Nurses on general wards need a wheeled drawer cart that brings dressings, IV supplies and instruments to the bedside and serves there as a worktop. One person pushes it along its length from either end, parks it, opens a drawer with gloved fingers and works on the top. It crosses ramps and door sills, and is wiped daily with detergent and alcohol. It must not fall over, whichever drawers a hurried user pulls.

It sells at the cheap end of the market, at 2,000 carts a year. The maker is a metal-furniture firm with tube and sheet working, machining, welding, painting and assembly. It buys mouldings, castings, extrusions, rubber, laminates, glass, fittings and electrical parts from local suppliers.

| Need | Target or limit |
|---|---|
| Worktop height | 850 to 1,100 mm |
| Length over body and handles (casters may swing past) | 760 mm at most |
| Clear door width, casters at any angle | 800 mm |
| Five drawers, inside height | two 50, two 120, one 190 mm at least |
| Drawer floor | 500 x 350 mm at least |
| Drawer depth clear of the cabinet when open | 320 mm at least |
| Contents | 22 kg a drawer, 25 kg on the top |
| Each handle | 250 N push, 500 N lift, 30 mm hand room |
| Each drawer pull | 150 N; finger room 75 mm wide, 15 mm deep |
| Empty mass | 65 kg at most |
| Loaded cart stays upright, any heading | 10° with drawers shut; 5° whatever the user pulls |
| Brakes hold the loaded cart | 10° ramp |
| Spill kept on the level worktop | 1 litre |

The designer's answer:

**What the loads come to**

Fully loaded, the cart weighs about 63 + 5 x 22 + 25 = 198 kg. On an uneven floor two casters across a diagonal may carry nearly all of it, about 100 kg each. I buy casters rated 100 kg, which leaves no margin in that case; a higher rating in the same size has to be found before release. A drawer shoved shut throws its contents back; I take 1 g, about 220 N.

**Tipping decides the layout**

The casters stand 550 mm apart in depth, on a base that reaches beyond the body all round. With the wheels trailing 40 mm inward, the support line is 235 mm from the middle. The empty cart resists with at most 63 x 9.81 x 0.235 = 145 Nm, and about 138 Nm by estimate, as its weight sits forward.

A drawer pulled out 400 mm puts its load 172 mm beyond that line: 22 x 9.81 x 0.172 = 37 Nm. Its own 4.5 kg or so, moved 400 mm, adds 18 Nm. One drawer leaves 83 Nm, which a hand can still use up, as shown under the weak spots. Two take 110 Nm. With the centre of mass 0.55 m up, the 28 Nm left hold only to 28 / (107 x 9.81 x 0.55) = tan 2.8°, against 5°. Three take 165 Nm and tip the cart on a level floor.

| Choice | Taken | Alternative | Why it loses |
|---|---|---|---|
| Against tipping | Interlock, one drawer out at a time | Wide stance alone | At the 800 mm door limit the support line reaches 241 mm: 149 Nm at most, against 161 Nm from three loaded drawers |
| Frame | Folded walls on a welded chassis | Welded tube frame with skins | Ten slide rails to weld and keep in line; a punched wall places its slide holes in one set-up |
| Slides | Full extension, 400 mm | Three-quarter, 300 mm | Leaves about 255 mm of drawer clear at the corners, against 320 |
| Handles | Bars within the top's outline | Bars outside the ends | 33 mm of hand room and a 22 mm bar at each end make 800 mm, against 760 |
| Worktop | Ribbed ABS moulding | Folded 1 mm stainless | About 0.58 m², so 4.6 kg against 1.9 kg plus ribs, high up, with corners to weld and grind |

**The way down to the wheels**

Drawer loads pass through the slides into two 1.21 mm steel walls, then into the chassis floor, two 2.66 mm channels and the casters. The channels run under the walls and posts, and have a 12 mm driver hole below each of their screws. Two cross members keep the channels from twisting under the trailing wheels. A back panel screwed to walls, floor and deck stops sideways racking. The plastic base cover carries none of this; walls, posts and the back panel's foot pass through its windows.

Four aluminium posts finish the corners. Each has a screw port, a slot for a soft bumper and a groove where a rubber wedge holds the side panel without screws.

**Pushing without loading plastic**

Each handle is a 22 x 23 mm aluminium bar. M6 x 80 screws pass through bar, pillar and deck, 61 mm in all, which leaves 19 mm in the post. A 500 N lift in mid-span gives 500 x 430 / 4 = 54 Nm, about 32 MPa.

**Drawers that open fully**

The walls stand 596 mm apart and the boxes are 569.6 mm wide, which leaves 13.2 mm a side for standard 45 x 400 slides. The fronts are 76, 76, 155, 155 and 234 mm high with 3 mm gaps. They are 24 mm deep pans, so the pull's cup fits inside and only its 2 mm rim stands proud. The pull is screwed to the drawer's end, not to the front. Two angles stiffen that end, and their welds don't mark the coloured face.

**One drawer at a time**

Each drawer has a rail on its right side. Behind the right wall stand four loose bars, one for each drawer but the top one, with two pins each.

- An opening drawer's 35° ramp lifts its bar 8 mm in about the first 17 mm of stroke, and with it all the bars above. Their upper pins now stand before the noses of the upper rails.
- The bar next below can't rise, as its upper pin lies 2.5 mm under the open drawer's rail. Lower drawers stop on their ramps within about 11 mm.
- When the drawer shuts, the bars fall by their own weight. There are no springs.

**A top that keeps the spill**

The pan is 500 x 402 mm and 6 mm deep, so it holds 1.2 litres. The skirt hangs 39 mm below the deck's underside, outside the posts, so water runs off outside the cabinet. The pillars' holes in the top have 0.8 mm of clearance all round and no seal, so a little can seep onto the deck there; each hole still needs a seal.

**Materials and processes at 2,000 a year**

| Pieces | Material | Process and what it asks |
|---|---|---|
| Walls | Steel DC01, 1.21 mm | Turret, brake, powder; clinch nuts clear of bends, threads masked |
| Drawer bodies, ends, backs, stiffeners | Steel DC01, 0.91 mm | Laser, brake, spot welding, powder; hemmed rims, 14 mm laps |
| Sill, bar keeper; deck | Steel DC01, 0.91 mm; 1.21 mm | Laser, brake, powder; open corners |
| Chassis floor, cross members | Steel DC01, 1.52 mm | Laser, brake, MIG, powder; room for the torch |
| Channels, caster pads | Steel S235, 2.66 and 6.35 mm | Laser, the channels also bent; MIG, powder |
| Side panels, back panel, drawer fronts | Aluminium 5052, 1.52 mm | Laser, brake, powder; the fronts' clinch nuts clear of bends, threads masked |
| Posts, handles | Aluminium 6063 | Extruded, sawn, drilled or tapped; one post section for all corners |
| Pillars | Aluminium 6061 | Sawn from round bar, drilled, anodised |
| Worktop, pulls | ABS | Injection moulded; even walls, draft |
| Base cover | ABS, 3 mm | Vacuum formed, routed; no bosses |
| Interlock rails | PA6-GF30 | Injection moulded, cored from the drawer's side |
| Interlock bars | Steel S235 | Sawn from flat bar, reamed, zinc plated |
| Bumpers, gaskets | TPE, EPDM | Extruded, cut to length |

**Bought**

Ten ball slides with a detent and release latch; four 125 mm swivel casters, two of them with total-lock brakes; dowel pins, screws, clinch nuts, weld nuts and rivets. The brakes sit across a diagonal, so the parked cart can't swing about them.

**Putting it together**

1. Weld and coat the chassis; add posts, casters and base cover.
2. Fit slides to both walls, and bars and keeper to the right one. Stand the walls on the chassis.
3. Screw in the back panel and sill, which set the walls apart; only then tighten the walls' feet.
4. Slide in bumpers and side panels and press in the gaskets. Screw on the deck.
5. Fit worktop, pillars and handles; screw the worktop from inside.
6. Load the finished drawers, lowest first.

**Check against the brief**

| Target | Verdict |
|---|---|
| Worktop height | Met: 992 mm |
| Length | Met: 756 mm over the base, 690 mm over top and handles |
| Door | Met: 787 mm with both braked casters swung out and pedals raised |
| Drawer heights | Met: 57, 136 and 215 mm |
| Drawer floor | Met: 564 x 391 mm between the hems |
| Depth clear | Met: about 355 mm at the corners |
| Drawer load | Slides met: up to 28 kg with the box, rated 45 kg a pair. Box to be tested |
| Top load | To be tested. Estimate: 52 MPa in the deck if the top shares the load, but little margin if the deck's free edge takes it alone |
| Handles | Bar met at 32 MPa, where 6063-T6 yields at 160 MPa or more; hand room met at 33 mm; joints to be tested |
| Pull | Finger room met: 86 mm wide, over 20 mm deep. Stiffeners reach about 54 MPa at 150 N; the plastic bosses are to be tested |
| Mass | Not shown yet: 63.1 kg estimated with its paint, against 65 kg. With steel fronts and a steel back panel it would be 67.8 kg. Fronts of the side panels' 1.52 mm aluminium save 0.58 x (1.21 x 7.85 - 1.52 x 2.68) = 3.1 kg, and a back panel of the same sheet 0.51 x (0.91 x 7.85 - 1.52 x 2.68) = 1.6 kg. That leaves 1.9 kg for the latches, front feet and the error of the estimate; to be worked out with them, then weighed |
| 10°, drawers shut | 17.3° estimated while they stay shut, to be tested. Missed with the front downhill, as below |
| 5°, drawers pulled | Missed when a locked drawer is tugged, as below. Without the tug, 9.8° estimated with one loaded drawer out and the others empty, to be tested; so is the interlock's strength, with 150 N on a locked drawer |
| Brakes | To be tested; they need a friction of about 0.55 |
| Spill | Met: 1.2 litres |
| Alcohol wiping | To be tested on the ABS |
| Low price | Not costed; the worktop's mould is a large tool for this volume |

**Weak spots to mend**

- Only the slides' detents, 15 to 35 N, keep drawers shut. With the front downhill, a loaded drawer of 27 kg runs out from 3 to 8°. If it is the only loaded one, the cart then tips from 9.8°. Until it has latches, the cart must take ramps lengthwise. Each drawer needs one that bolts into a side wall and that only a hand in the pull releases, good for well over 28 x 9.81 x sin 10° = 48 N; the walls and the pull's mould change with it, and 15 mm of finger depth must remain.
- With its wheels blocked, the empty cart tips at 63 x 9.81 x 0.269 / 1.01 = 165 N on a handle. I take the 250 N as a strength load only, which the buyer hasn't confirmed; otherwise the handles must come down to 63 x 9.81 x 0.269 / 250 = 0.66 m. A base no longer than the top would put the casters 33 mm farther in at each end and make it 144 N; at 756 mm the base is just inside the 760 mm allowed. The empty cart is to be tested on door sills.
- A hand pressing about 195 N on the open, loaded bottom drawer tips an otherwise empty cart: this drawer's own 6.1 kg take 24 Nm, which leaves (138 - 37 - 24) / 0.395 = 195 N. With the casters 486 mm apart in depth instead of 550 mm, about 118 N would do it. The door leaves only 13 mm for more; leaning on the drawer is to be tested.
- With the same drawer out and the brakes on, a tug of 77 / 0.897 = 86 N on the locked top pull tips the cart on the level. Against tug and lean it needs feet that reach out in front while it is parked; their reach has to be worked out.

**This cart can still be tipped over**

The model that follows doesn't have the latches or the front feet yet, and they hold up its release.

design.py (build123d, millimetres) builds the pieces and their assembly, and ends with product, the parts list, where each made piece names the folder of its shop programs. Its other words: bodies: what moves as one, the first standing still; joins: how the copies of a body hold; joints: a tree, each at 0 in the pose drawn; stops: copies that meet at the end of a range; followers: pushed along until they touch; rolls: how it runs on the floor; order: each copy with the way it comes from, and how far; show: about six seconds of the product at work; along: threaded on before the wire is fixed; carries: the load of its use; yearly: how many are made in a year; spec: the ratings, loads, sizes and flows of such a product. Part 1 of 2:

FILE: design.py
"""Five-drawer hospital procedure cart: steel cabinet, aluminium posts, ABS top and base, four casters."""
from math import radians, tan

from build123d import *


# Sheet of 20, 18, 16 and 12 gauge and 1/4 inch plate; inner bend radii
T20, T18, T16, T12, T_PAD = 0.91, 1.21, 1.52, 2.66, 6.35
BEND_R, FLOOR_R, CHANNEL_R, HEM_R, HEM = 1.2, 1.6, 3, 0.5, 7

# Screws and their holes; M4_SET lets fronts, back and sill be set, CLINCH_HOLE takes the standard M4 clinch nut
M4, M4_CLEAR, M4_SET, CLINCH_HOLE = 4, 4.5, 5, 5.4
M6, M6_CORE, M6_CLEAR = 6, 5, 6.6
SINK_D, SINK_H = 13.44, 3.72  # head of an ISO 10642 M6 screw
TAPPING_PILOT, TAPPING_CLEAR = 3.3, 5.5
BLIND_D, RIVET_HOLE = 4, 4.2

# Base cover and chassis
WIDTH, BASE_W, BASE_D, BASE_H, BASE_Z = 690, 756, 606, 33, 153
BASE_CORNER, BASE_EDGE, BASE_DRAFT, COVER_T = 28, 6, 3, 3
WINDOW_PLAY, WINDOW_R, WINDOW_CHAMFER = 1.2, 3.3, 10
FLOOR_W, FLOOR_D, FLOOR_FLANGE, FLOOR_CORNER = 742, 592, 25, 22
CHANNEL_W, CHANNEL_L, PAD_W, PAD_L, PAD_CORNER, DRIVER_HOLE = 60, 585, 46, 34, 4, 12
CROSS_W, CROSS_H = 40, 20
FIXING_X, FIXING_Y = 200, 175  # screws of base cover and tray top
FIXINGS = [(x * FIXING_X, y * FIXING_Y) for x in (-1, 1) for y in (-1, 1)]

# Casters: 125 x 32 wheel, standard M12 x 25 stem in a DIN 929 weld nut
CASTER_X, CASTER_Y, CASTER_H, TRAIL = 309, 275, 155, 40  # as far apart as the base allows, against tipping
STEM_D, STEM_L, STEM_HOLE, STEM_AF, STEM_HEX_H = 12, 25, 13, 22, 10  # the hexagon is higher than a 9 mm spanner
NUT_AF, NUT_H, PILOT_D, PILOT_H, PILOT_HOLE = 19, 10, 14.8, 1.25, 15
WHEEL_R, TREAD_W, CORE_R, GUARD_R, AXLE_D = 62.5, 32, 51, 36, 10
FORK_W, FORK_T, CROWN_R, CROWN_Z, KINGPIN_D, TOE_Z = 44, 2.5, 28, 137, 14, 49
PEDAL_X, PEDAL_Z, PEDAL_L, PEDAL_SLOPE, PEDAL_LIFT, RIVET_D = -63, 138, 49, 42, 25, 5
CASTERS = [(x * CASTER_X, y * CASTER_Y) for x in (-1, 1) for y in (-1, 1)]
BRAKED = CASTERS[1:3]  # across a diagonal, so that the cart can't swing about them on a slope

# Drawers
FRONT_W, GAP, SILL_H = 590, 3, 22
HEIGHTS = {"Shallow": 76, "Medium": 155, "Deep": 234}
STACK = ["Shallow", "Shallow", "Medium", "Medium", "Deep"]
FRONT_D, FRONT_RETURN, FRONT_SEAM, FRONT_SCREW_X, FRONT_SCREW_IN = 24, 27, 0.2, 275, 22
STIFFENER_X, STIFFENER_FOOT, STIFFENER_D, STIFFENER_SHORT, STIFFENER_RISE = 55, 16, 18, 12, 3
BOX_L, BOX_RISE, LAP = 397, 5, 14
SIDE_LOWER = 18

# Standard 45 x 400 ball slide: its sprung tabs take a side space of 12.7 to 13.5; M4 holes on the 32 mm grid
SLIDE_L, SLIDE_H, SLIDE_T, SLIDE_PITCH, SLIDE_RISE, SETBACK, STAGE = 400, 45, 12.7, 320, 46, 2.5, 200
SIDE_SPACE, SLIDE_WEB, SPRUNG_TAB, STOP_L, ACCESS_D = 13.2, 1.2, 12, 5, 9
OUTER_BALLS, INNER_BALLS, BALL_R, BALL_PLAY = (6.5, 19), (8.8, 13.5), 2, 0.05

# Interlock, which lets one drawer out at a time: a rail on each drawer, and a stack of bars behind the right wall
RAIL_L, RAIL_H, RAIL_T, RAIL_RISE, RAIL_NOSE, RAIL_RAMP, RAIL_WALL = 412, 14, 10, 1, 5, 35, 2.2
RAIL_RIVETS, RAIL_BOSS = (-170, 0, 170), 7.4
PIN_D, PIN_L, PIN_Y, PIN_LIFT, PIN_PLAY = 6, 16, -196, 8, 0.3
NOSE_GAP, UNDER_GAP, OVER_TRAVEL = 1.5, 2.5, 1
BAR_W, BAR_T, BAR_GAP, BAR_PLAY, PIN_HOLE = 15.875, 4.8, 0.5, 0.3, 5.98
KEEPER_Y, KEEPER_FOOT, KEEPER_END = -181, 14, 14

# Pull
PULL_W, PULL_H, PULL_R, PULL_T, PULL_EDGE = 108, 46, 5, 2, 1.2
RECESS_W, RECESS_LOW, RECESS_HIGH, RECESS_R = 93, -17, 11, 2.5
SCOOP_FOOT, SCOOP_HEAD, SCOOP_R, CUP_TOP, LIP_D = 4, 2, 12, 21, 1
CUTOUT_W, CUTOUT_H, CUTOUT_PLAY, LOCATOR_T = 105, 43, 0.4, 1.6
PULL_SCREWS, PULL_BOSS, POCKET_W = [(x * 47.5, 16) for x in (-1, 1)], 8.8, 86

# Cabinet
FACE_Y, POST_L = 230, 778
STRIP_W, FOOT_W, FOOT_L, FOOT_SCREW = 14, 24, 380, 16
FOOT_SCREWS, HEAD_SCREWS = (-160, 0, 160), (-175, 175)  # unlike, so that a wall fits one way up only
TAB_L, TAB_SCREW, TAB_HEIGHTS = 28, 20, (SILL_H / 2, 390, 740)
SILL_LIP, DECK_FLANGE, DECK_FLANGE_L, PANEL_PLAY, PANEL_FLANGE = 10, 18, 588, 0.7, 9
DECK_SCREW = 10  # the back panel's upper screws, below the deck's face

# Post and bumper, about the post's screw port; x runs to the cart's side and y to its front or back
LIP_X, LIP_Y, FACET_X, POST_X, POST_Y, POST_R, BUMPER_T = -16, 15.8, -8, 18, 23, 14, 2
PORT_X, PORT_Y, PORT_BOSS, POST_T, POST_THREAD = 319, 215, 6, 2, 22
POST_END, GROOVE_X, GROOVE_W, GROOVE_D = -15, 14, 4, 7
GASKET_T, GASKET_W, BEAD_R, BEAD_IN = 3, 7, 0.7, 1.5  # squeezed a sixth between side panel and groove
TEE_AT, TEE_T, TEE_W, TEE_PLAY = 10.8, 2, 5.4, 0.3  # the bumper's foot

# Tray top
TOP_H, TOP_T, TOP_Y, TOP_CORNER, TOP_EDGE, TOP_DRAFT = 100, 3, 246, 22, 4, 2
BAY_X, BAY_RUN, BAY_D = 235, 33, 10  # the front stands back between its corners
WELL_X, WELL_Y, WELL_CORNER, WELL_FILLET, LIP_Z = 302, 205, 25, 5, 76
PAN_W, PAN_L, PAN_Y, PAN_DEPTH, PAN_CORNER = 500, 402, -10, 6, 12  # floor of the spill pan
RIB_T, RIBS_X, RIBS_Y, RIB_SHORT, BOSS_D = 1.3, 6, 4, 14, 8.5

# Push handles: the rim of each short side is a bar that is bolted to its posts, over a hollow for the hands
HANDLE_L, HANDLE_W, HANDLE_H, HANDLE_R, PILLAR_D, PILLAR_HOLE = 457, 22, 23, 6, 15.875, 17.5
LEDGE_Y, LUG_W, HOLLOW_X, HOLLOW_L, HOLLOW_R = 231, 14, 272, 300, 10

COVER_Z = BASE_Z + BASE_H
FLOOR_Z = COVER_Z - COVER_T
DECK_Z = FLOOR_Z + POST_L
PANEL_H = DECK_Z - COVER_Z - 2 * PANEL_PLAY
WALL_X = FRONT_W / 2 + GAP
BOX_W, BOX_Y = 2 * (WALL_X - SIDE_SPACE), FRONT_D - FACE_Y
FRONT_Z = [COVER_Z + SILL_H + sum(HEIGHTS[k] + GAP for k in STACK[i:]) - HEIGHTS[kind] / 2 for i, kind in enumerate(STACK)]
BOX_Z = [z - HEIGHTS[kind] / 2 + BOX_RISE for z, kind in zip(FRONT_Z, STACK)]
TOP_Z = FRONT_Z[0] + HEIGHTS[STACK[0]] / 2 + GAP
SLIDE_Y, RECESS_D = BOX_Y + SETBACK, FRONT_D - PULL_T
SLIDE_HOLES = [y * SLIDE_PITCH / 2 - SLIDE_Y for y in (-1, 1)]
RAIL_Y = PIN_Y + PIN_D / 2 + NOSE_GAP
RIDER_Z = RAIL_RISE + RAIL_H - PIN_LIFT + PIN_D / 2  # the pin that a drawer's rail lifts, from the drawer's underside
BLOCKER_Z = RAIL_RISE - UNDER_GAP - PIN_D / 2  # the pin that rises in front of that rail
BAR_X = WALL_X + T18 + BAR_PLAY
KEEPER_RIVETS = [(KEEPER_Y + KEEPER_FOOT / 2 + T20, z + BLOCKER_Z) for z in BOX_Z]
SEAT_Z = DECK_Z + T18 - TOP_Z  # the deck, from the lower edge of the tray top
PILLAR_L = TOP_H - HANDLE_H - SEAT_Z
PANEL_X = PORT_X + GROOVE_X - GROOVE_W / 2 + T16
PORTS = [(x * PORT_X, y * PORT_Y) for x in (-1, 1) for y in (-1, 1)]
CORNER = (POST_X - POST_R, POST_Y - POST_R)

LOW, HANGING = (Align.CENTER, Align.CENTER, Align.MIN), (Align.CENTER, Align.CENTER, Align.MAX)
STANDING, LYING = (Align.CENTER, Align.MIN), (Align.MIN, Align.CENTER)
DOWN_XZ, DOWN_YZ = Plane((0, 0, 0), (1, 0, 0), (0, 1, 0)), Plane((0, 0, 0), (0, 1, 0), (-1, 0, 0))  # their y points down


# Features of sheet

def channel(plane, width, depth, length, t, r=BEND_R, returns=0):
    """A folded U, centred on the plane with its back on the x axis; returns turn the ends of its legs inward."""
    tall = depth if returns else 2 * depth
    with BuildPart() as strip:
        with BuildSketch(plane):
            RectangleRounded(width, tall, r + t, align=STANDING)
            with Locations((0, t)):
                RectangleRounded(width - 2 * t, tall - 2 * t, r, align=STANDING, mode=Mode.SUBTRACT)
            with Locations((0, tall / 2)):
                Rectangle(width - 2 * returns, tall, align=STANDING, mode=Mode.SUBTRACT)
        extrude(amount=length / 2, both=True)
    return strip.part


def hem(plane, length):
    """An open hem on a wall whose outer face comes up to the plane's origin; it turns toward +x."""
    r = HEM_R + T20
    with BuildPart() as edge:
        with BuildSketch(plane):
            with Locations((r, 0)):
                Circle(r)
                Circle(HEM_R, mode=Mode.SUBTRACT)
            split(bisect_by=Plane.ZX)
            with Locations((2 * r, 0)):
                Rectangle(T20, HEM - r, align=Align.MAX)
        extrude(amount=length / 2, both=True)
    return edge.part


def wall_screws(places):
    return [(side * (WALL_X + FOOT_SCREW), y) for side in (-1, 1) for y in places]


def front_screws(height):
    """Across and up from the middle of a front."""
    return [(x * FRONT_SCREW_X, z * (height / 2 - FRONT_SCREW_IN)) for x in (-1, 1) for z in (-1, 1)]


# Chassis and base

# Seats of the clinch nuts for the back panel: under the floor, and inside the deck's rear flange
FLOOR_NUTS = [Pos(x, FACE_Y - FOOT_SCREW, -T16) * Rot(X=180) for x in FOOT_SCREWS]
DECK_NUTS = [Pos(x, FACE_Y - T16 - T18, -DECK_SCREW) * Rot(X=90) for x in FOOT_SCREWS]


def make_chassis_floor():
    edge = FLOOR_R + T16
    with BuildPart() as floor:
        with BuildSketch():
            RectangleRounded(FLOOR_W - 2 * edge, FLOOR_D - 2 * edge, FLOOR_CORNER - edge)
        extrude(amount=-T16)
        add(channel(DOWN_XZ, FLOOR_W, FLOOR_FLANGE, FLOOR_D - 2 * FLOOR_CORNER, T16, FLOOR_R))
        add(channel(DOWN_YZ, FLOOR_D, FLOOR_FLANGE, FLOOR_W - 2 * FLOOR_CORNER, T16, FLOOR_R))
        for places, d in ((PORTS, M6_CLEAR), (wall_screws(FOOT_SCREWS), M4_CLEAR), (FIXINGS, TAPPING_PILOT)):
            with Locations(places):
                Hole(d / 2)
        with Locations(FLOOR_NUTS):
            Hole(CLINCH_HOLE / 2, 2 * T16)
    return floor.part


def make_chassis_channel():
    """Drawn for the right side; a driver reaches the screws of posts and walls through its holes."""
    with BuildPart() as beam:
        add(channel(Plane.XZ, CHANNEL_W, FLOOR_Z - T16 - CASTER_H, CHANNEL_L, T12, CHANNEL_R))
        with GridLocations(0, 2 * CASTER_Y, 1, 2):
            Hole(STEM_HOLE / 2)
        with Locations([(x - CASTER_X, y) for x, y in PORTS + wall_screws(FOOT_SCREWS) if x > 0]):
            Hole(DRIVER_HOLE / 2)
    return beam.part


def make_cross_member():
    """Keeps the channels from twisting under the trailing wheels, and covers the points of the cover's screws."""
    with BuildPart() as beam:
        add(channel(Plane.YZ, CROSS_W, CROSS_H, 2 * CASTER_X - CHANNEL_W, T16, FLOOR_R))
    return beam.part


def make_caster_pad():
    with BuildPart() as pad:
        with BuildSketch():
            RectangleRounded(PAD_W, PAD_L, PAD_CORNER)
        extrude(amount=T_PAD)
        Hole(PILOT_HOLE / 2)
    return pad.part


def cover_form(inset):
    """The base cover as a solid, less inset all round."""
    with BuildPart() as form:
        with BuildSketch():
            RectangleRounded(BASE_W - 2 * inset, BASE_D - 2 * inset, BASE_CORNER - inset)
        extrude(amount=BASE_H - inset, taper=BASE_DRAFT)
        fillet(form.edges().group_by(Axis.Z)[-1], BASE_EDGE - inset)
    return form.part


def cover_window():
    """The opening through which the right wall and its posts stand on the chassis; its cut corners carry the bumpers."""
    inner, outer, foot = WALL_X - WINDOW_PLAY, PORT_X + POST_X + WINDOW_PLAY, WALL_X + FOOT_W + WINDOW_PLAY
    strip, face, end = FACE_Y + WINDOW_PLAY, PORT_Y + POST_Y + WINDOW_PLAY, PORT_Y + POST_END - WINDOW_PLAY
    half = [(foot, end), (outer, end), (outer, face - WINDOW_CHAMFER), (outer - WINDOW_CHAMFER, face),
            (PORT_X + FACET_X - WINDOW_PLAY, face), (PORT_X + LIP_X - WINDOW_PLAY, strip), (inner, strip)]
    with BuildSketch() as window:
        Polygon(*half, *[(x, -y) for x, y in reversed(half)], align=None)
        fillet(window.vertices(), WINDOW_R)
    return window.sketch


def back_window():
    """The opening through which the back panel's foot stands on the chassis."""
    with BuildSketch() as window:
        with Locations((0, FACE_Y - FOOT_W / 2)):
            RectangleRounded(FOOT_L + 2 * WINDOW_R, FOOT_W + 2 * WINDOW_PLAY, WINDOW_R)
    return window.sketch


def make_base_cover():
    with BuildPart() as cover:
        add(cover_form(0))
        add(cover_form(COVER_T), mode=Mode.SUBTRACT)
        with BuildSketch():
            add(cover_window())
            mirror(about=Plane.YZ)
            add(back_window())
        extrude(amount=BASE_H, mode=Mode.SUBTRACT)
        with Locations(FIXINGS):
            Hole(TAPPING_CLEAR / 2)
    return cover.part


# Cabinet

# Seats of the clinch nuts on an inner wall: in its web for slides, back and sill, then in its foot and head
WEB_NUTS = [(y * SLIDE_PITCH / 2, z + SLIDE_RISE - FLOOR_Z) for y in (-1, 1) for z in BOX_Z]
WEB_NUTS += [(y * (FACE_Y - TAB_SCREW), z + COVER_T) for y in (-1, 1) for z in TAB_HEIGHTS]
WALL_NUTS = [*[Pos(T18, y, z) * Rot(Y=90) for y, z in WEB_NUTS], *[Pos(FOOT_SCREW, y, T18) for y in FOOT_SCREWS],
             *[Pos(FOOT_SCREW, y, POST_L - T18) * Rot(X=180) for y in HEAD_SCREWS]]


def make_inner_wall():
    """One piece for either side; its front flange is the bright strip beside the drawers."""
    middle = (0, 0, POST_L / 2)
    with BuildPart() as wall:
        add(channel(Plane(middle, (0, -1, 0), (0, 0, 1)), 2 * FACE_Y, STRIP_W, POST_L - 2 * (BEND_R + T18), T18))
        add(channel(Plane.ZX.shift_origin(middle), POST_L, FOOT_W, FOOT_L, T18))
        with Locations(WALL_NUTS):
            Hole(CLINCH_HOLE / 2, 2 * T18)
        low, high = BLOCKER_Z - PIN_D / 2, RIDER_Z + PIN_LIFT + OVER_TRAVEL + PIN_D / 2
        with BuildSketch(Plane.YZ):  # the interlock's slots and rivet holes
            with Locations([(PIN_Y, z + (low + high) / 2 - FLOOR_Z) for z in BOX_Z]):
                SlotOverall(high - low, PIN_D + 2 * PIN_PLAY, rotation=90)
            with Locations([(y, z - FLOOR_Z) for y, z in KEEPER_RIVETS]):
                Circle(RIVET_HOLE / 2)
        extrude(amount=T18, mode=Mode.SUBTRACT)
    return wall.part


def make_back_panel():
    """Screwed to walls, floor and deck, it keeps the cabinet square; its foot reaches through the base cover."""
    middle = PANEL_PLAY + PANEL_H / 2
    with BuildPart() as back:
        add(channel(Plane.ZY.shift_origin((0, 0, middle)), 2 * (middle + COVER_T), FOOT_W, FOOT_L, T16, FLOOR_R))
        split(bisect_by=Plane.XY.offset(middle), keep=Keep.BOTTOM)
        add(channel(Plane.XY.offset(middle), 2 * WALL_X, TAB_L, PANEL_H, T16, FLOOR_R))
        with Locations([Pos(0, TAB_SCREW, z) * Rot(Y=90) for z in TAB_HEIGHTS], [Pos(x, FOOT_SCREW) for x in FOOT_SCREWS],
                       [Pos(x, 0, DECK_Z + T18 - DECK_SCREW - COVER_Z) * Rot(X=90) for x in FOOT_SCREWS]):
            Hole(M4_SET / 2)
    return back.part


def make_sill():
    edge = BEND_R + T20
    with BuildPart() as sill:
        add(channel(Plane.XY, 2 * WALL_X, TAB_L, SILL_H - 2 * edge, T20))
        add(channel(Plane.ZY, SILL_H, SILL_LIP, 2 * (WALL_X - edge), T20))
        with Locations(Pos(Y=TAB_SCREW) * Rot(Y=90)):
            Hole(M4_SET / 2)
    return sill.part


def make_side_panel():
    """Its long edges stand in the posts' grooves; flanges stiffen the other two."""
    mouth = PORT_Y + POST_END
    with BuildPart() as panel:
        with Locations((0, 0, PANEL_H / 2)):
            Box(T16, 2 * (mouth + GROOVE_D - PANEL_PLAY), PANEL_H - 2 * (FLOOR_R + T16), align=(Align.MAX, Align.CENTER, Align.CENTER))
        add(channel(Plane((0, 0, PANEL_H / 2), (0, 0, 1), (0, -1, 0)), PANEL_H, PANEL_FLANGE, 2 * (mouth - 2 * GROOVE_D), T16, FLOOR_R))
    return panel.part


def gasket_section():
    """A glazing wedge, with its nose toward the bottom of the groove and a waist for the groove's bead."""
    with BuildSketch() as section:
        Rectangle(GASKET_T, GASKET_W, align=STANDING)
        chamfer(section.vertices().group_by(Axis.Y)[-1], GASKET_T / 3)
        with Locations(((GROOVE_W - T16) / 2, PANEL_PLAY + BEAD_IN)):
            Circle(BEAD_R, mode=Mode.SUBTRACT)
    return section.sketch


def make_panel_gasket():
    with BuildPart() as gasket:
        extrude(gasket_section(), amount=PANEL_H)
    return gasket.part


def make_deck():
    """Ties the heads of posts and walls together, and caps bumpers and side panels."""
    depth = 2 * (FACE_Y - T16)
    with BuildPart() as deck:
        with BuildSketch():
            RectangleRounded(2 * (PORT_X + POST_X), 2 * (PORT_Y + POST_Y), POST_R)
            Rectangle(2 * WALL_X, WIDTH, mode=Mode.SUBTRACT)
            Rectangle(2 * WALL_X, depth - 2 * (BEND_R + T18))
        extrude(amount=-T18)
        add(channel(DOWN_YZ, depth, DECK_FLANGE, DECK_FLANGE_L, T18))
        for places, d in ((PORTS, M6_CLEAR), (wall_screws(HEAD_SCREWS), M4_CLEAR), (FIXINGS, TAPPING_CLEAR)):
            with Locations(places):
                Hole(d / 2)
        with Locations(DECK_NUTS):
            Hole(CLINCH_HOLE / 2, 2 * T18)
    return deck.part


def tee(play=0):
    """The bumper's foot about the corner's centre; with play, its slot in the post. The shoulders bear, and hold the bumper on the corner."""
    with BuildSketch() as foot:
        with PolarLocations(TEE_AT - play, 1, start_angle=45):
            RectangleRounded(TEE_T + 2 * play, TEE_W + 2 * play, 0.5)
            Rectangle(POST_R + BUMPER_T / 2 - TEE_AT, TEE_T + 2 * play, align=LYING)
    return foot.sketch


def bumper_section():
    with BuildSketch() as section:
        Circle(POST_R + BUMPER_T)
        Circle(POST_R, mode=Mode.SUBTRACT)
        Rectangle(2 * POST_R, 2 * POST_R, align=Align.MIN, mode=Mode.INTERSECT)
        fillet(section.vertices(), 0.4 * BUMPER_T)
        add(tee())
    return section.sketch


def make_bumper():
    with BuildPart() as bumper:
        extrude(bumper_section(), amount=PANEL_H)
    return bumper.part

def post_section():
    """Hollow, with a lip over the wall's strip, a groove for the side panel and an open screw port."""
    back = POST_T - PORT_BOSS
    with BuildSketch() as void:
        Polygon((back, back), (POST_X - POST_T, back), (POST_X - POST_T, POST_Y - POST_T), (FACET_X + 1, POST_Y - POST_T),
                (FACET_X - 3, LIP_Y + POST_T), (back, LIP_Y + POST_T), align=None)
        fillet(void.vertices().sort_by_distance((POST_X, POST_Y))[0], POST_R - POST_T)
        Circle(PORT_BOSS, mode=Mode.SUBTRACT)
        with Locations(CORNER), PolarLocations(TEE_AT - TEE_PLAY, 1, start_angle=45):
            Rectangle(TEE_T + 2 * (POST_T + TEE_PLAY), TEE_W + 2 * (POST_T + TEE_PLAY), mode=Mode.SUBTRACT)
        fillet([v for v in void.vertices() if round(v.X) != CORNER[0] and round(v.Y) != CORNER[1]], 0.6)
    with BuildSketch() as section:
        Polygon((-PORT_BOSS, -PORT_BOSS), (POST_X, -PORT_BOSS), (POST_X, POST_Y), (FACET_X, POST_Y),
                (LIP_X, LIP_Y + 1), (LIP_X, LIP_Y), (-PORT_BOSS, LIP_Y), align=None)
        fillet(section.vertices().sort_by_distance((POST_X, POST_Y))[0], POST_R)
        fillet(section.vertices().sort_by_distance((-PORT_BOSS, -PORT_BOSS))[0], PORT_BOSS)
        fillet(section.vertices().filter_by_position(Axis.X, LIP_X, FACET_X), 0.4)
        with Locations((GROOVE_X, POST_END)):
            RectangleRounded(2 * (POST_X - GROOVE_X), GROOVE_D + 1.5 * POST_T, 0.5, align=STANDING)
            Rectangle(GROOVE_W, 2 * GROOVE_D, mode=Mode.SUBTRACT)
            with Locations((GROOVE_W / 2, BEAD_IN)):
                Circle(BEAD_R)
        with Locations(CORNER):
            add(tee(TEE_PLAY), mode=Mode.SUBTRACT)
        add(void.sketch, mode=Mode.SUBTRACT)
        Circle(M6_CORE / 2, mode=Mode.SUBTRACT)
        Polygon((0, 0), *[Vector(PORT_BOSS + POST_T, 0).rotate(Axis.Z, a) for a in (15, 75)], align=None, mode=Mode.SUBTRACT)
    return section.sketch


def make_post():
    with BuildPart() as post:
        extrude(post_section(), amount=POST_L / 2, both=True)
        with Locations(Pos(Z=POST_L / 2), Pos(Z=-POST_L / 2) * Rot(X=180)):
            Hole(M6 / 2, POST_THREAD)
    return post.part


# Tray top and push handles

def symmetric(half):
    return [*half, *[(-x, y) for x, y in reversed(half)]]


def tray_form(inset):
    """The tray top as a solid, less inset all round."""
    lug_y = WELL_Y - WELL_CORNER
    with BuildPart() as well:  # open to the front, and to each side as a ledge for the handle
        with BuildSketch(Plane.XY.offset(LIP_Z - inset)) as plan:
            Polygon(*symmetric([(WELL_X, -WIDTH), (WELL_X, -LEDGE_Y), (WIDTH, -LEDGE_Y), (WIDTH, LEDGE_Y), (WELL_X, LEDGE_Y),
                                (WELL_X, lug_y), (WELL_X - LUG_W, lug_y), (WELL_X - LUG_W - WELL_CORNER, WELL_Y)]), align=None)
            fillet(plan.vertices(), WELL_FILLET + 1)
            if inset:
                offset(amount=inset)
        extrude(amount=TOP_H / 2, taper=-TOP_DRAFT)
        fillet(well.edges().group_by(Axis.Z)[0], WELL_FILLET + inset)
    with BuildPart() as hollows:  # for the hands; their floors stand on the deck, over the walls
        with BuildSketch(Plane.XY.offset(SEAT_Z + TOP_T - inset)):
            with Locations((HOLLOW_X - inset, 0)):
                RectangleRounded(WIDTH / 2, HOLLOW_L + 2 * inset, 2 * HOLLOW_R + inset, align=LYING)
        extrude(amount=TOP_H, taper=-TOP_DRAFT)
        fillet(hollows.edges().group_by(Axis.Z)[0], HOLLOW_R + inset)
        mirror(about=Plane.YZ)
    with BuildPart() as form:
        with BuildSketch() as plan:
            Polygon(*symmetric([(BAY_X, BAY_D - TOP_Y), (BAY_X + BAY_RUN, -TOP_Y), (WIDTH / 2, -TOP_Y), (WIDTH / 2, TOP_Y)]), align=None)
            fillet(plan.vertices(), TOP_CORNER)
            if inset:
                offset(amount=-inset)
        extrude(amount=TOP_H - inset, taper=TOP_DRAFT)
        add([well.part, hollows.part], mode=Mode.SUBTRACT)
        fillet(list({*form.edges(Select.NEW), *form.edges().group_by(Axis.Z)[-1]}), TOP_EDGE - inset)
        with BuildSketch(Plane.XY.offset(LIP_Z - PAN_DEPTH - inset)):
            with Locations((0, PAN_Y)):
                RectangleRounded(PAN_W + inset, PAN_L + inset, PAN_CORNER)
        extrude(amount=PAN_DEPTH, taper=-45, mode=Mode.SUBTRACT)
    return form.part


def tray_ribs():
    """Ribs and screw bosses under the pan; they stand on the deck."""
    on_deck, rib_h = Plane.XY.offset(SEAT_Z), LIP_Z - PAN_DEPTH - TOP_T - SEAT_Z
    with BuildPart() as ribs:
        with BuildSketch(on_deck):
            with Locations((0, PAN_Y)), GridLocations(2 * FIXING_X / (RIBS_X - 1), 0, RIBS_X, 1):
                Rectangle(RIB_T, PAN_L - RIB_SHORT)
        extrude(amount=rib_h, taper=-0.6)
        with BuildSketch(on_deck):
            with GridLocations(0, 2 * FIXING_Y / (RIBS_Y - 1), 1, RIBS_Y):
                Rectangle(PAN_W - RIB_SHORT, RIB_T)
        extrude(amount=rib_h, taper=-0.6)
        with Locations(on_deck), Locations(FIXINGS):
            Cone(BOSS_D / 2, BOSS_D / 2 + 0.3, rib_h, align=LOW)
            Cone(TAPPING_PILOT / 2 + 0.1, TAPPING_PILOT / 2 - 0.15, rib_h, align=LOW, mode=Mode.SUBTRACT)
    return ribs.part


def make_tray_top():
    """One moulding: a skirt, raised corners and back, and a ribbed spill pan; the handles' pillars locate it."""
    with BuildPart() as top:
        add(tray_form(0))
        add(tray_form(TOP_T), mode=Mode.SUBTRACT)
        with Locations(PORTS):
            Hole(PILLAR_HOLE / 2)
        add(tray_ribs())
    return top.part


def handle_section():
    with BuildSketch() as section:
        RectangleRounded(HANDLE_W, HANDLE_H, HANDLE_R, align=(Align.CENTER, Align.MAX))
    return section.sketch


def make_handle():
    """Runs along its z; the screws go in at its y = 0."""
    with BuildPart() as handle:
        extrude(handle_section(), amount=HANDLE_L / 2, both=True)
        with Locations([Pos(Z=end * PORT_Y) * Rot(X=-90) for end in (-1, 1)]):
            CounterSinkHole(M6_CLEAR / 2, SINK_D / 2, counter_sink_angle=90)
    return handle.part


def make_pillar():
    with BuildPart() as pillar:
        Cylinder(PILLAR_D / 2, PILLAR_L, align=LOW)
        Hole(M6_CLEAR / 2)
    return pillar.part


# Drawers

def make_front(height):
    """A folded pan with closed corners; the returns of its sides carry M4 clinch nuts."""
    edge = FLOOR_R + T16
    with BuildPart() as front:
        for short in (T16 + FRONT_SEAM, edge):  # the flanges are wider than their bends
            add(channel(Plane.XY, FRONT_W, FRONT_D, height - 2 * short, T16, FLOOR_R, FRONT_RETURN))
            add(channel(Plane.ZY, height, FRONT_D, FRONT_W - 2 * short, T16, FLOOR_R))
            if short < edge:
                split(bisect_by=Plane.ZX.offset(edge + T16 / 2))
        Box(CUTOUT_W, FRONT_D, CUTOUT_H, mode=Mode.SUBTRACT)
        with Locations([Pos(x, FRONT_D, z) * Rot(X=90) for x, z in front_screws(height)]):
            Hole(CLINCH_HOLE / 2, 2 * T16)
    return front.part


def make_stiffener(height):
    """An angle, spot welded upright on the drawer's end beside each of the pull's screws."""
    with BuildPart() as angle:
        add(channel(Plane.XY, 2 * STIFFENER_FOOT, STIFFENER_D, height - STIFFENER_SHORT, T20))
        split(bisect_by=Plane.YZ, keep=Keep.BOTTOM)
    return angle.part


def make_drawer_body(height):
    rim = height - SIDE_LOWER - HEM_R - T20
    middle = Plane.XZ.offset(-BOX_L / 2)
    with BuildPart() as body:
        add(channel(middle, BOX_W, rim, BOX_L, T20))
        add(hem(middle.shift_origin((-BOX_W / 2, BOX_L / 2, rim)), BOX_L - 2 * (LAP + 1)))
        mirror(about=Plane.YZ)
        with Locations([Pos(0, SETBACK + y, SLIDE_RISE) * Rot(Y=90) for y in SLIDE_HOLES]):
            Hole(RIVET_HOLE / 2)
        with Locations([Pos(BOX_W / 2, y - BOX_Y, RAIL_RISE + RAIL_H / 2) * Rot(Y=90) for y in RAIL_RIVETS]):
            Hole(RIVET_HOLE / 2, 2 * T20)
    return body.part


def make_drawer_back(height, lower=SIDE_LOWER):
    """Spot welded into the body by three laps; the upright ones end under the hem, which the punch must pass."""
    width, edge = BOX_W - 2 * T20, BEND_R + T20
    rim, side = (height - less - HEM_R - 2 * T20 for less in (lower, SIDE_LOWER + HEM))
    with BuildPart() as back:
        add(channel(Plane.ZY.shift_origin((0, 0, rim)), 2 * rim, LAP, width - 2 * edge, T20))
        split(bisect_by=Plane.XY.offset(rim), keep=Keep.BOTTOM)
        add(channel(Plane.XY.offset((edge + side) / 2), width, LAP, side - edge, T20))
        add(hem(Plane.YZ.shift_origin((0, 0, rim)), width - 2 * edge))
    return back.part


def make_drawer_end(height):
    """As high as the front, so that its hem covers the front's cut edge and closes the hollow."""
    with BuildPart() as end:
        add(make_drawer_back(height, BOX_RISE))
        for places, d in ((front_screws(height), M4_SET), (PULL_SCREWS, TAPPING_CLEAR)):
            with Locations([Pos(x, 0, z + height / 2 - BOX_RISE - T20) * Rot(X=90) for x, z in places]):
                Hole(d / 2)
    return end.part


def scoop(wall=0):
    """The pull's recess, shallow below and deep behind the lip; with its wall, the cup."""
    low, deep, high = RECESS_LOW - wall, RECESS_D + wall, CUP_TOP if wall else RECESS_HIGH
    foot, head = (SCOOP_FOOT + wall / 2, low), (deep, SCOOP_HEAD - wall / 3)
    with BuildPart() as cup:
        with BuildSketch(Plane.XZ.offset(PULL_T)):
            Rectangle(RECESS_W + 2 * wall, 2 * PULL_H)
        extrude(amount=-deep - PULL_T, taper=1)
        with BuildSketch(Plane.YZ) as side:
            Polygon((-PULL_T, low - 0.1), foot, head, (deep, high - 0.5), (-PULL_T, high), align=None)
            fillet(side.vertices().sort_by_distance(head)[0], SCOOP_R + wall)
            fillet(side.vertices().sort_by_distance(foot)[0], SCOOP_FOOT + wall)
        extrude(amount=PULL_W / 2, both=True, mode=Mode.INTERSECT)
        cheeks = [e for face in cup.faces().sort_by(Axis.X)[::len(cup.faces()) - 1] for e in face.edges()]
        fillet([e for e in cheeks if e.center().Y > -PULL_T + 1], RECESS_R + wall)
    return cup.part


def finger_pocket():
    """Behind the lip and under the roof; cored from the back, where the drawer's end closes it."""
    with BuildPart() as pocket:
        with BuildSketch(Plane.ZX):
            with Locations((CUP_TOP - PULL_T - 0.4, 0)):
                RectangleRounded(CUP_TOP, POCKET_W, RECESS_R, align=(Align.MAX, Align.CENTER))
        extrude(amount=FRONT_D, taper=-0.6)
        with BuildSketch(Plane.YZ):
            Polygon((LIP_D / 4, RECESS_HIGH - 0.2), (FRONT_D, RECESS_HIGH - 2), (FRONT_D, CUP_TOP), (LIP_D, CUP_TOP),
                    (LIP_D, RECESS_HIGH + 1), align=None)
        extrude(amount=PULL_W / 2, both=True, mode=Mode.INTERSECT)
    return pocket.part


def make_pull():
    """A flush cup; two screws from inside the drawer draw it onto the drawer's end."""
    with BuildPart() as pull:
        with BuildSketch(Plane.XZ):
            RectangleRounded(PULL_W, PULL_H, PULL_R)
        extrude(amount=PULL_T, taper=2)
        fillet(pull.edges().group_by(Axis.Y)[0], PULL_EDGE)
        add(scoop(PULL_T))
        with BuildSketch(Plane.XZ):
            with Locations(PULL_SCREWS):
                Circle(PULL_BOSS / 2)
        extrude(amount=-FRONT_D, taper=0.6)
        with BuildSketch(Plane.XZ):  # two ribs centre the pull in its cut-out
            with Locations((0, CUTOUT_PLAY - CUTOUT_H / 2)), GridLocations(2 * RECESS_W / 3, 0, 2, 1):
                Rectangle(LOCATOR_T, 1.5 * PULL_T, align=STANDING)
        extrude(amount=-2 * T18, taper=1)
        add([scoop(), finger_pocket()], mode=Mode.SUBTRACT)
        with Locations([Pos(x, FRONT_D, z) * Rot(X=-90) for x, z in PULL_SCREWS]):
            Cone(TAPPING_PILOT / 2 - 0.15, TAPPING_PILOT / 2 + 0.1, FRONT_D, align=HANGING, mode=Mode.SUBTRACT)
    return pull.part


# Interlock. An opening drawer's rail lifts its own bar and those above, whose upper pins then stand before the noses of the
# upper drawers' rails; the bars below can't rise, because the pin of the next lies under that rail. They drop back by their weight.

def make_rail():
    """Its nose is at y = 0. The tail's ramp lets a drawer be put back in; cored from the drawer's side."""
    ramp = (RAIL_H - RAIL_NOSE) / tan(radians(RAIL_RAMP))
    rivets = [(y - RAIL_Y, RAIL_H / 2) for y in RAIL_RIVETS]
    with BuildPart() as rail:
        with BuildSketch(Plane.YZ) as outline:
            Polygon((0, 0), (RAIL_L, 0), (RAIL_L, RAIL_NOSE), (RAIL_L - ramp, RAIL_H), (ramp, RAIL_H), (0, RAIL_NOSE), align=None)
            fillet(outline.vertices(), 0.6)
        extrude(amount=RAIL_T, taper=0.6)
        with BuildSketch(Plane.YZ) as cores:
            add(outline.sketch_local)
            offset(amount=-RAIL_WALL)
            with Locations(rivets):
                Circle(RAIL_BOSS / 2, mode=Mode.SUBTRACT)
                Rectangle(RAIL_WALL, RAIL_H, mode=Mode.SUBTRACT)
            fillet(cores.vertices(), 0.4)
        extrude(amount=RAIL_T - RAIL_WALL, taper=0.6, mode=Mode.SUBTRACT)
        with BuildSketch(Plane.YZ):
            with Locations(rivets):
                Circle(RIVET_HOLE / 2 + 0.1)
        extrude(amount=RAIL_T, taper=0.6, mode=Mode.SUBTRACT)
    return rail.part


def bar_pins(height):
    """From the drawer's underside: the pin on its own rail, and the pin under the rail of the drawer above."""
    return RIDER_Z, height + GAP + BLOCKER_Z


def make_bar(height):
    low, high = bar_pins(height)
    with BuildPart() as bar:
        with Locations((0, 0, (low + high) / 2)):
            Box(BAR_T, BAR_W, height + GAP - BAR_GAP, align=(Align.MIN, Align.CENTER, Align.CENTER))
        with Locations([Pos(Z=z) * Rot(Y=90) for z in (low, high)]):
            Hole(PIN_HOLE / 2)
    return bar.part


def make_keeper():
    """A strip with a 45 degree joggle, which keeps the bars against the wall; x = 0 is the wall's outer face."""
    step = BAR_T + 2 * BAR_PLAY
    with BuildPart() as keeper:
        with BuildSketch(Plane.XY.offset(BOX_Z[-1] - KEEPER_END)):
            with BuildLine():
                FilletPolyline((T20 / 2, KEEPER_Y + KEEPER_FOOT), (T20 / 2, KEEPER_Y), (step + T20 / 2, KEEPER_Y - step),
                               (step + T20 / 2, PIN_Y - BAR_W / 2), radius=BEND_R + T20 / 2)
            trace(line_width=T20)
        extrude(amount=BOX_Z[0] - BOX_Z[-1] + 2 * KEEPER_END)
        with Locations([Pos(0, y, z) * Rot(Y=90) for y, z in KEEPER_RIVETS]):
            Hole(RIVET_HOLE / 2)
    return keeper.part


# Bought: ball slide, with x from wall to drawer

def slide_member(web, legs, height, leg_t, balls=None, tracks=None):
    with BuildPart() as member:
        with BuildSketch(Plane.XZ):
            with Locations((legs[0], 0)):
                RectangleRounded(legs[1] - legs[0], height, 1, align=LYING)
                Rectangle(2 * SLIDE_T, height - 2 * leg_t, mode=Mode.SUBTRACT)
            with Locations((web, 0)):
                Rectangle(SLIDE_WEB, height - 2 * leg_t, align=LYING)
            for row, r, mode in ((balls, BALL_R, Mode.ADD), (tracks, BALL_R + BALL_PLAY, Mode.SUBTRACT)):
                if row:
                    with Locations((row[0], 0)), GridLocations(0, 2 * row[1], 1, 2):
                        Circle(r, mode=mode)
        extrude(amount=-SLIDE_L)
    return member.part


def slide_stop(x0, x1, from_back):
    with BuildPart() as stop:
        with Locations((x0, SLIDE_L - STOP_L - from_back, 6)):
            Box(x1 - x0, STOP_L, 4, align=Align.MIN)
    return stop.part


SLIDE_FIXINGS = [Pos(SIDE_SPACE, y) * Rot(Y=-90) for y in SLIDE_HOLES]


def make_slide_outer():
    with BuildPart() as outer:
        add(slide_member(0, (0, 10), SLIDE_H, 3.5, tracks=OUTER_BALLS))
        add([slide_stop(1, 4, 0), slide_stop(1, 4, 2 * STOP_L + STAGE)])
        with Locations(SLIDE_FIXINGS):
            Hole(M4_CLEAR / 2)
    return outer.part


def make_slide_middle():
    with BuildPart() as middle:
        add(slide_member(4.2, (4.2, 11.5), 37, 4.5, balls=OUTER_BALLS, tracks=INNER_BALLS))
        add([slide_stop(1.5, 5, STOP_L), slide_stop(5, 10, 0)])
        with Locations(SLIDE_FIXINGS):
            Hole(ACCESS_D / 2)
    return middle.part


def make_slide_inner():
    with BuildPart() as inner:
        add(slide_member(SLIDE_T - SLIDE_WEB, (6.5, SLIDE_T), 26, SLIDE_WEB, balls=INNER_BALLS))
        add(slide_stop(7, 12, STOP_L))
        with Locations(SLIDE_FIXINGS):
            Cylinder(SPRUNG_TAB / 2 + SLIDE_WEB, SLIDE_WEB, align=LOW)
            Hole(M4_CLEAR / 2)
            with Locations((0, 0, SLIDE_WEB)):
                Cylinder(SPRUNG_TAB / 2, SLIDE_WEB, align=LOW, mode=Mode.SUBTRACT)
    return inner.part


# Bought: caster, about its swivel axis, with the wheel trailing to -x

def make_caster_stem():
    """With a hexagon for the spanner that screws it in from below."""
    under, dome, race = CROWN_Z - FORK_T - 0.1, CASTER_H - STEM_HEX_H, 19
    with BuildPart() as stem:
        with BuildSketch(Plane.XZ) as section:
            Polygon((0, under - 4), (race, under - 4), (race, under), (KINGPIN_D / 2, under), (KINGPIN_D / 2, CROWN_Z),
                    (CROWN_R - 1, CROWN_Z), (CROWN_R - 2, dome), (STEM_D / 2, dome), (STEM_D / 2, CASTER_H + STEM_L),
                    (0, CASTER_H + STEM_L), align=None)
            fillet(section.vertices().sort_by_distance((CROWN_R, dome))[0], 3)
        revolve(axis=Axis.Z)
        with BuildSketch(Plane.XY.offset(dome)):
            RegularPolygon(STEM_AF / 2, 6, major_radius=False)
        extrude(amount=STEM_HEX_H)
    return stem.part


def make_caster_fork(brake):
    """A pressed shell with a bead down each leg and the axle bolt; with a brake, ears and a rivet for the pedal."""
    heel = [(-44, CROWN_Z)]
    if brake:
        heel = [(PEDAL_X + 9, CROWN_Z), (PEDAL_X + 6, PEDAL_Z + 7), (PEDAL_X - 5, PEDAL_Z + 7), (PEDAL_X - 5, PEDAL_Z - 11), (-45, PEDAL_Z - 16)]
    with BuildPart() as fork:
        for inset, mode in ((0, Mode.ADD), (FORK_T, Mode.SUBTRACT)):
            with BuildSketch() as plan:
                Circle(CROWN_R - inset)
                Rectangle(2 * TRAIL, FORK_W - 2 * inset, align=(Align.MAX, Align.CENTER))
                fillet(plan.vertices().filter_by_position(Axis.X, -CROWN_R, -1), 15 + inset)
            extrude(amount=CROWN_Z - inset, mode=mode)
            if not inset:
                fillet(fork.edges().group_by(Axis.Z)[-1].filter_by_position(Axis.X, -1.5 * TRAIL, CROWN_R), FORK_T)
        if brake:
            with Locations((PEDAL_X, 0, CROWN_Z)):
                Box(20, FORK_W, 20)
                Box(34, FORK_W - 2 * FORK_T, 20, mode=Mode.SUBTRACT)
        with BuildSketch(Plane.XZ) as side:
            Polygon((-TRAIL - 12, TOE_Z), (-TRAIL + 12, TOE_Z), (CROWN_R + 1, CROWN_Z - 7), (CROWN_R + 1, CROWN_Z), *heel, align=None)
            fillet(side.vertices().group_by(Axis.Y)[0], 5)
            if brake:
                fillet(side.vertices().group_by(Axis.X)[0], 4)
        extrude(amount=CROWN_R, both=True, mode=Mode.INTERSECT)
        Hole(KINGPIN_D / 2 + 0.1)
        with BuildSketch(Plane.XZ.offset(FORK_W / 2), Plane.XZ.offset(-FORK_W / 2)):
            with Locations((-TRAIL + 12, (WHEEL_R + CROWN_Z) / 2)):
                SlotOverall(60, 6, rotation=90)
        extrude(amount=1.5, both=True)
        with BuildSketch(Plane.XZ):
            with Locations((-TRAIL, WHEEL_R)):
                RegularPolygon(0.75 * AXLE_D, 6)
        extrude(amount=FORK_W / 2 + 5, both=True)
        with Locations((-TRAIL, 0, WHEEL_R)):
            Box(2 * AXLE_D, FORK_W - 2 * FORK_T, 2 * AXLE_D, mode=Mode.SUBTRACT)
            Cylinder(AXLE_D / 2, FORK_W + 13, rotation=(90, 0, 0))
        if brake:
            with Locations((PEDAL_X, 0, PEDAL_Z)):
                Cylinder(RIVET_D / 2, FORK_W + 2, rotation=(90, 0, 0))
    return fork.part


def make_caster_wheel():
    """The core with its thread guards, about the axle."""
    bore, hub, rim = AXLE_D / 2 + 0.05, FORK_W / 2 - FORK_T - 0.2, TREAD_W / 2
    with BuildPart() as wheel:
        with BuildSketch():
            Polygon((bore, 0), (CORE_R, 0), (CORE_R, rim), (GUARD_R + 2, rim - 1), (GUARD_R + 2, rim / 2), (GUARD_R, rim / 2),
                    (GUARD_R, rim), (1.5 * AXLE_D, hub), (bore, hub), align=None)
            mirror(about=Plane.XZ)
        revolve(axis=Axis.Y)
    return wheel.part


def make_caster_tread():
    with BuildPart() as tread:
        with BuildSketch() as section:
            with Locations((CORE_R, 0)):
                Rectangle(WHEEL_R - CORE_R, TREAD_W, align=LYING)
            fillet(section.vertices().group_by(Axis.X)[-1], 9)
        revolve(axis=Axis.Y)
    return tread.part

def make_caster_pedal():
    pivot, shoe_r = Vector(PEDAL_X, PEDAL_Z), 5
    with BuildPart() as pedal:
        with BuildSketch(Plane.XZ):
            with Locations(pivot):
                Rectangle(PEDAL_L, 7, rotation=PEDAL_SLOPE, align=(Align.MAX, Align.CENTER))
            with Locations(pivot, pivot - Vector(PEDAL_L, -2).rotate(Axis.Z, PEDAL_SLOPE)):
                Circle(6.5)
            with Locations(Vector(-TRAIL, WHEEL_R) + Vector(WHEEL_R + shoe_r, 0).rotate(Axis.Z, 123)):
                Circle(shoe_r)
            with Locations(pivot):
                Circle(RIVET_D / 2 + 0.05, mode=Mode.SUBTRACT)
        extrude(amount=FORK_W / 2 - FORK_T - 0.2, both=True)
    return pedal.part


# Bought: fasteners

def make_screw(d, length, head_d, head_h):
    with BuildPart() as screw:
        Cylinder(head_d / 2, head_h, align=LOW)
        chamfer(screw.edges().sort_by(Axis.Z)[-1], 0.6 * head_h)
        Cylinder(d / 2, length, align=HANGING)
    return screw.part


def make_sunk_screw(length):
    with BuildPart() as screw:
        Cone(M6 / 2, SINK_D / 2, SINK_H, align=HANGING)
        Cylinder(M6 / 2, length, align=HANGING)
    return screw.part


def make_blind_rivet(grip):
    """As set."""
    with BuildPart() as rivet:
        add(make_screw(BLIND_D, grip, 2 * BLIND_D, 1.3))
        with Locations((0, 0, -grip)):
            Cone(BLIND_D / 2, 0.75 * BLIND_D, 3.5, align=HANGING)
    return rivet.part


def make_pin():
    with BuildPart() as pin:
        Cylinder(PIN_D / 2, PIN_L, align=LOW)
        chamfer(pin.edges().filter_by(GeomType.CIRCLE), 0.6)
    return pin.part


def make_clinch_nut():
    with BuildPart() as nut:
        Cylinder(7.9 / 2, 2, align=LOW)
        Cylinder(CLINCH_HOLE / 2, 0.9, align=HANGING)
        Hole(M4 / 2)
    return nut.part


def make_weld_nut():
    with BuildPart() as nut:
        with BuildSketch():
            RegularPolygon(NUT_AF / 2, 6, major_radius=False)
        extrude(amount=NUT_H - PILOT_H)
        Cylinder(PILOT_D / 2, PILOT_H, align=HANGING)
        Hole(STEM_D / 2)
    return nut.part


if __name__ == "__main__":
    m4, m6, tapping = make_screw(M4, 6, 7.6, 2.2), make_screw(M6, 16, 10.5, 3.3), make_screw(4.2, 13, 8, 3.4)
    handle_screw, rivet, rail_rivet, pin = make_sunk_screw(80), make_blind_rivet(T18 + T20), make_blind_rivet(RAIL_T + T20), make_pin()
    wall, post, bumper, panel, gasket = make_inner_wall(), make_post(), make_bumper(), make_side_panel(), make_panel_gasket()
    handle, pillar, rail = make_handle(), make_pillar(), make_rail()
    beam, cross, pad, pull = make_chassis_channel(), make_cross_member(), make_caster_pad(), make_pull()
    weld_nut, clinch_nut = make_weld_nut(), make_clinch_nut()
    stem, wheel, tread, pedal = make_caster_stem(), make_caster_wheel(), make_caster_tread(), make_caster_pedal()
    fork, brake_fork = make_caster_fork(False), make_caster_fork(True)
    outer, middle, inner = make_slide_outer(), make_slide_middle(), make_slide_inner()
    fronts, stiffeners, bodies, ends, backs, bars = ({kind: make(h) for kind, h in HEIGHTS.items()} for make in (
        make_front, make_stiffener, make_drawer_body, make_drawer_end, make_drawer_back, make_bar))

    turned, under = Rot(Z=180), Rot(X=180)
    sides = (turned, Rot())
    corners = [side * flip * Pos(PORT_X, PORT_Y) for side in sides for flip in (Rot(), under)]
    casters = [Pos(at) for at in CASTERS]
    free, braked, axle = [Pos(at) for at in CASTERS if at not in BRAKED], [Pos(at) for at in BRAKED], Pos(-TRAIL, 0, WHEEL_R)
    slides = [Pos(0, SLIDE_Y, z + SLIDE_RISE) * Rot(Y=a) * Pos(X=-WALL_X) for z in BOX_Z for a in (0, 180)]
    faces = [Pos(0, -FACE_Y, z) for z in FRONT_Z]
    front_fixings = [(place, x, z) for place, kind in zip(faces, STACK) for x, z in front_screws(HEIGHTS[kind])]
    beside_pull = [Pos(0, FRONT_D, STIFFENER_RISE) * Rot(Y=a) * Pos(X=STIFFENER_X + STIFFENER_FOOT) * under for a in (0, 180)]
    boxes = [Pos(0, BOX_Y, z) for z in BOX_Z]
    stack = [Pos(BAR_X, PIN_Y, z) for z in BOX_Z]  # the top drawer needs no bar
    in_corners = [Pos(Z=(COVER_Z + DECK_Z) / 2) * corner * Pos(Z=-PANEL_H / 2) for corner in corners]
    of_kind = {kind: [i for i, k in enumerate(STACK) if k == kind] for kind in HEIGHTS}
    tabs = [(FACE_Y - TAB_SCREW, z, T16) for z in TAB_HEIGHTS] + [(TAB_SCREW - FACE_Y, TAB_HEIGHTS[0], T20)]  # of back and sill

    assembly = Compound(children=[
        Pos(Z=FLOOR_Z) * make_chassis_floor(),  # Chassis floor-1
        *[Pos(Z=FLOOR_Z) * seat * clinch_nut for seat in FLOOR_NUTS],  # Floor nut
        *[side * Pos(CASTER_X, 0, CASTER_H) * beam for side in sides],  # Chassis channel
        *[place * Pos(Z=CASTER_H + T12) * pad for place in casters],  # Caster pad
        *[place * Pos(Z=CASTER_H + T12 + T_PAD) * weld_nut for place in casters],  # Caster nut
        *[Pos(0, y, FLOOR_Z - T16 - CROSS_H) * cross for y in (-FIXING_Y, FIXING_Y)],  # Cross member
        *[place * stem for place in free],  # Caster stem
        *[place * fork for place in free],  # Caster fork
        *[place * axle * wheel for place in free],  # Caster wheel
        *[place * axle * tread for place in free],  # Caster tread
        *[place * stem for place in braked],  # Brake caster stem
        *[place * brake_fork for place in braked],  # Brake caster fork
        *[place * axle * wheel for place in braked],  # Brake caster wheel
        *[place * axle * tread for place in braked],  # Brake caster tread
        *[place * pedal for place in braked],  # Brake caster pedal
        Pos(Z=BASE_Z) * make_base_cover(),  # Base cover-1
        *[Pos(x, y, COVER_Z) * tapping for x, y in FIXINGS],  # Cover screw
        *[side * Pos(WALL_X, 0, FLOOR_Z) * wall for side in sides],  # Inner wall
        *[side * Pos(WALL_X, 0, FLOOR_Z) * seat * clinch_nut for side in sides for seat in WALL_NUTS],  # Wall nut
        *[Pos(x, y, FLOOR_Z - T16) * under * m4 for x, y in wall_screws(FOOT_SCREWS)],  # Foot screw
        Pos(0, FACE_Y, COVER_Z) * turned * make_back_panel(),  # Back panel-1
        *[Pos(x, FACE_Y - FOOT_SCREW, FLOOR_Z + T16) * m4 for x in FOOT_SCREWS],  # Back foot screw
        *[Pos(x, FACE_Y, DECK_Z + T18 - DECK_SCREW) * Rot(X=-90) * m4 for x in FOOT_SCREWS],  # Back head screw
        Pos(0, -FACE_Y, COVER_Z + SILL_H / 2) * make_sill(),  # Sill-1
        *[Pos(s * (WALL_X - t), y, COVER_Z + z) * Rot(Y=-s * 90) * m4 for s in (-1, 1) for y, z, t in tabs],  # Panel screw
        *[Pos(Z=FLOOR_Z + POST_L / 2) * corner * post for corner in corners],  # Post
        *[Pos(x, y, FLOOR_Z - T16) * under * m6 for x, y in PORTS],  # Post screw
        # Bumpers, side panels and gaskets are drawn in the middle of their end play
        *[place * Pos(CORNER) * bumper for place in in_corners],  # Bumper
        *[side * Pos(PANEL_X, 0, COVER_Z + PANEL_PLAY) * panel for side in sides],  # Side panel
        *[place * Pos(GROOVE_X + T16 / 2, POST_END - PANEL_PLAY) * gasket for place in in_corners],  # Panel gasket
        Pos(Z=DECK_Z + T18) * make_deck(),  # Deck-1
        *[Pos(Z=DECK_Z + T18) * seat * clinch_nut for seat in DECK_NUTS],  # Deck nut
        *[Pos(x, y, DECK_Z + T18) * m4 for x, y in wall_screws(HEAD_SCREWS)],  # Deck screw
        Pos(Z=TOP_Z) * make_tray_top(),  # Tray top-1
        *[Pos(x, y, DECK_Z) * under * tapping for x, y in FIXINGS],  # Top screw
        *[Pos(x, y, DECK_Z + T18) * pillar for x, y in PORTS],  # Pillar
        *[Pos(x, 0, TOP_Z + TOP_H) * Rot(X=90) * handle for x in (-PORT_X, PORT_X)],  # Handle
        *[Pos(x, y, TOP_Z + TOP_H) * handle_screw for x, y in PORTS],  # Handle screw
        *[place * outer for place in slides],  # Slide outer
        *[place * middle for place in slides],  # Slide middle
        *[place * inner for place in slides],  # Slide inner
        *[place * Pos(SLIDE_WEB, y) * Rot(Y=90) * m4 for place in slides for y in SLIDE_HOLES],  # Slide screw
        *[place * Pos(SIDE_SPACE + T20, y) * Rot(Y=90) * rivet for place in slides for y in SLIDE_HOLES],  # Drawer rivet
        *[faces[i] * fronts["Shallow"] for i in of_kind["Shallow"]],  # Shallow front
        *[faces[i] * fronts["Medium"] for i in of_kind["Medium"]],  # Medium front
        *[faces[i] * fronts["Deep"] for i in of_kind["Deep"]],  # Deep front
        *[place * Pos(x, FRONT_D - T16, z) * Rot(X=90) * clinch_nut for place, x, z in front_fixings],  # Front nut
        *[faces[i] * place * stiffeners["Shallow"] for i in of_kind["Shallow"] for place in beside_pull],  # Shallow stiffener
        *[faces[i] * place * stiffeners["Medium"] for i in of_kind["Medium"] for place in beside_pull],  # Medium stiffener
        *[faces[i] * place * stiffeners["Deep"] for i in of_kind["Deep"] for place in beside_pull],  # Deep stiffener
        *[boxes[i] * bodies["Shallow"] for i in of_kind["Shallow"]],  # Shallow body
        *[boxes[i] * bodies["Medium"] for i in of_kind["Medium"]],  # Medium body
        *[boxes[i] * bodies["Deep"] for i in of_kind["Deep"]],  # Deep body
        *[boxes[i] * Pos(Z=T20) * ends["Shallow"] for i in of_kind["Shallow"]],  # Shallow end
        *[boxes[i] * Pos(Z=T20) * ends["Medium"] for i in of_kind["Medium"]],  # Medium end
        *[boxes[i] * Pos(Z=T20) * ends["Deep"] for i in of_kind["Deep"]],  # Deep end
        *[boxes[i] * Pos(0, BOX_L, T20) * turned * backs["Shallow"] for i in of_kind["Shallow"]],  # Shallow back
        *[boxes[i] * Pos(0, BOX_L, T20) * turned * backs["Medium"] for i in of_kind["Medium"]],  # Medium back
        *[boxes[i] * Pos(0, BOX_L, T20) * turned * backs["Deep"] for i in of_kind["Deep"]],  # Deep back
        *[place * pull for place in faces],  # Pull
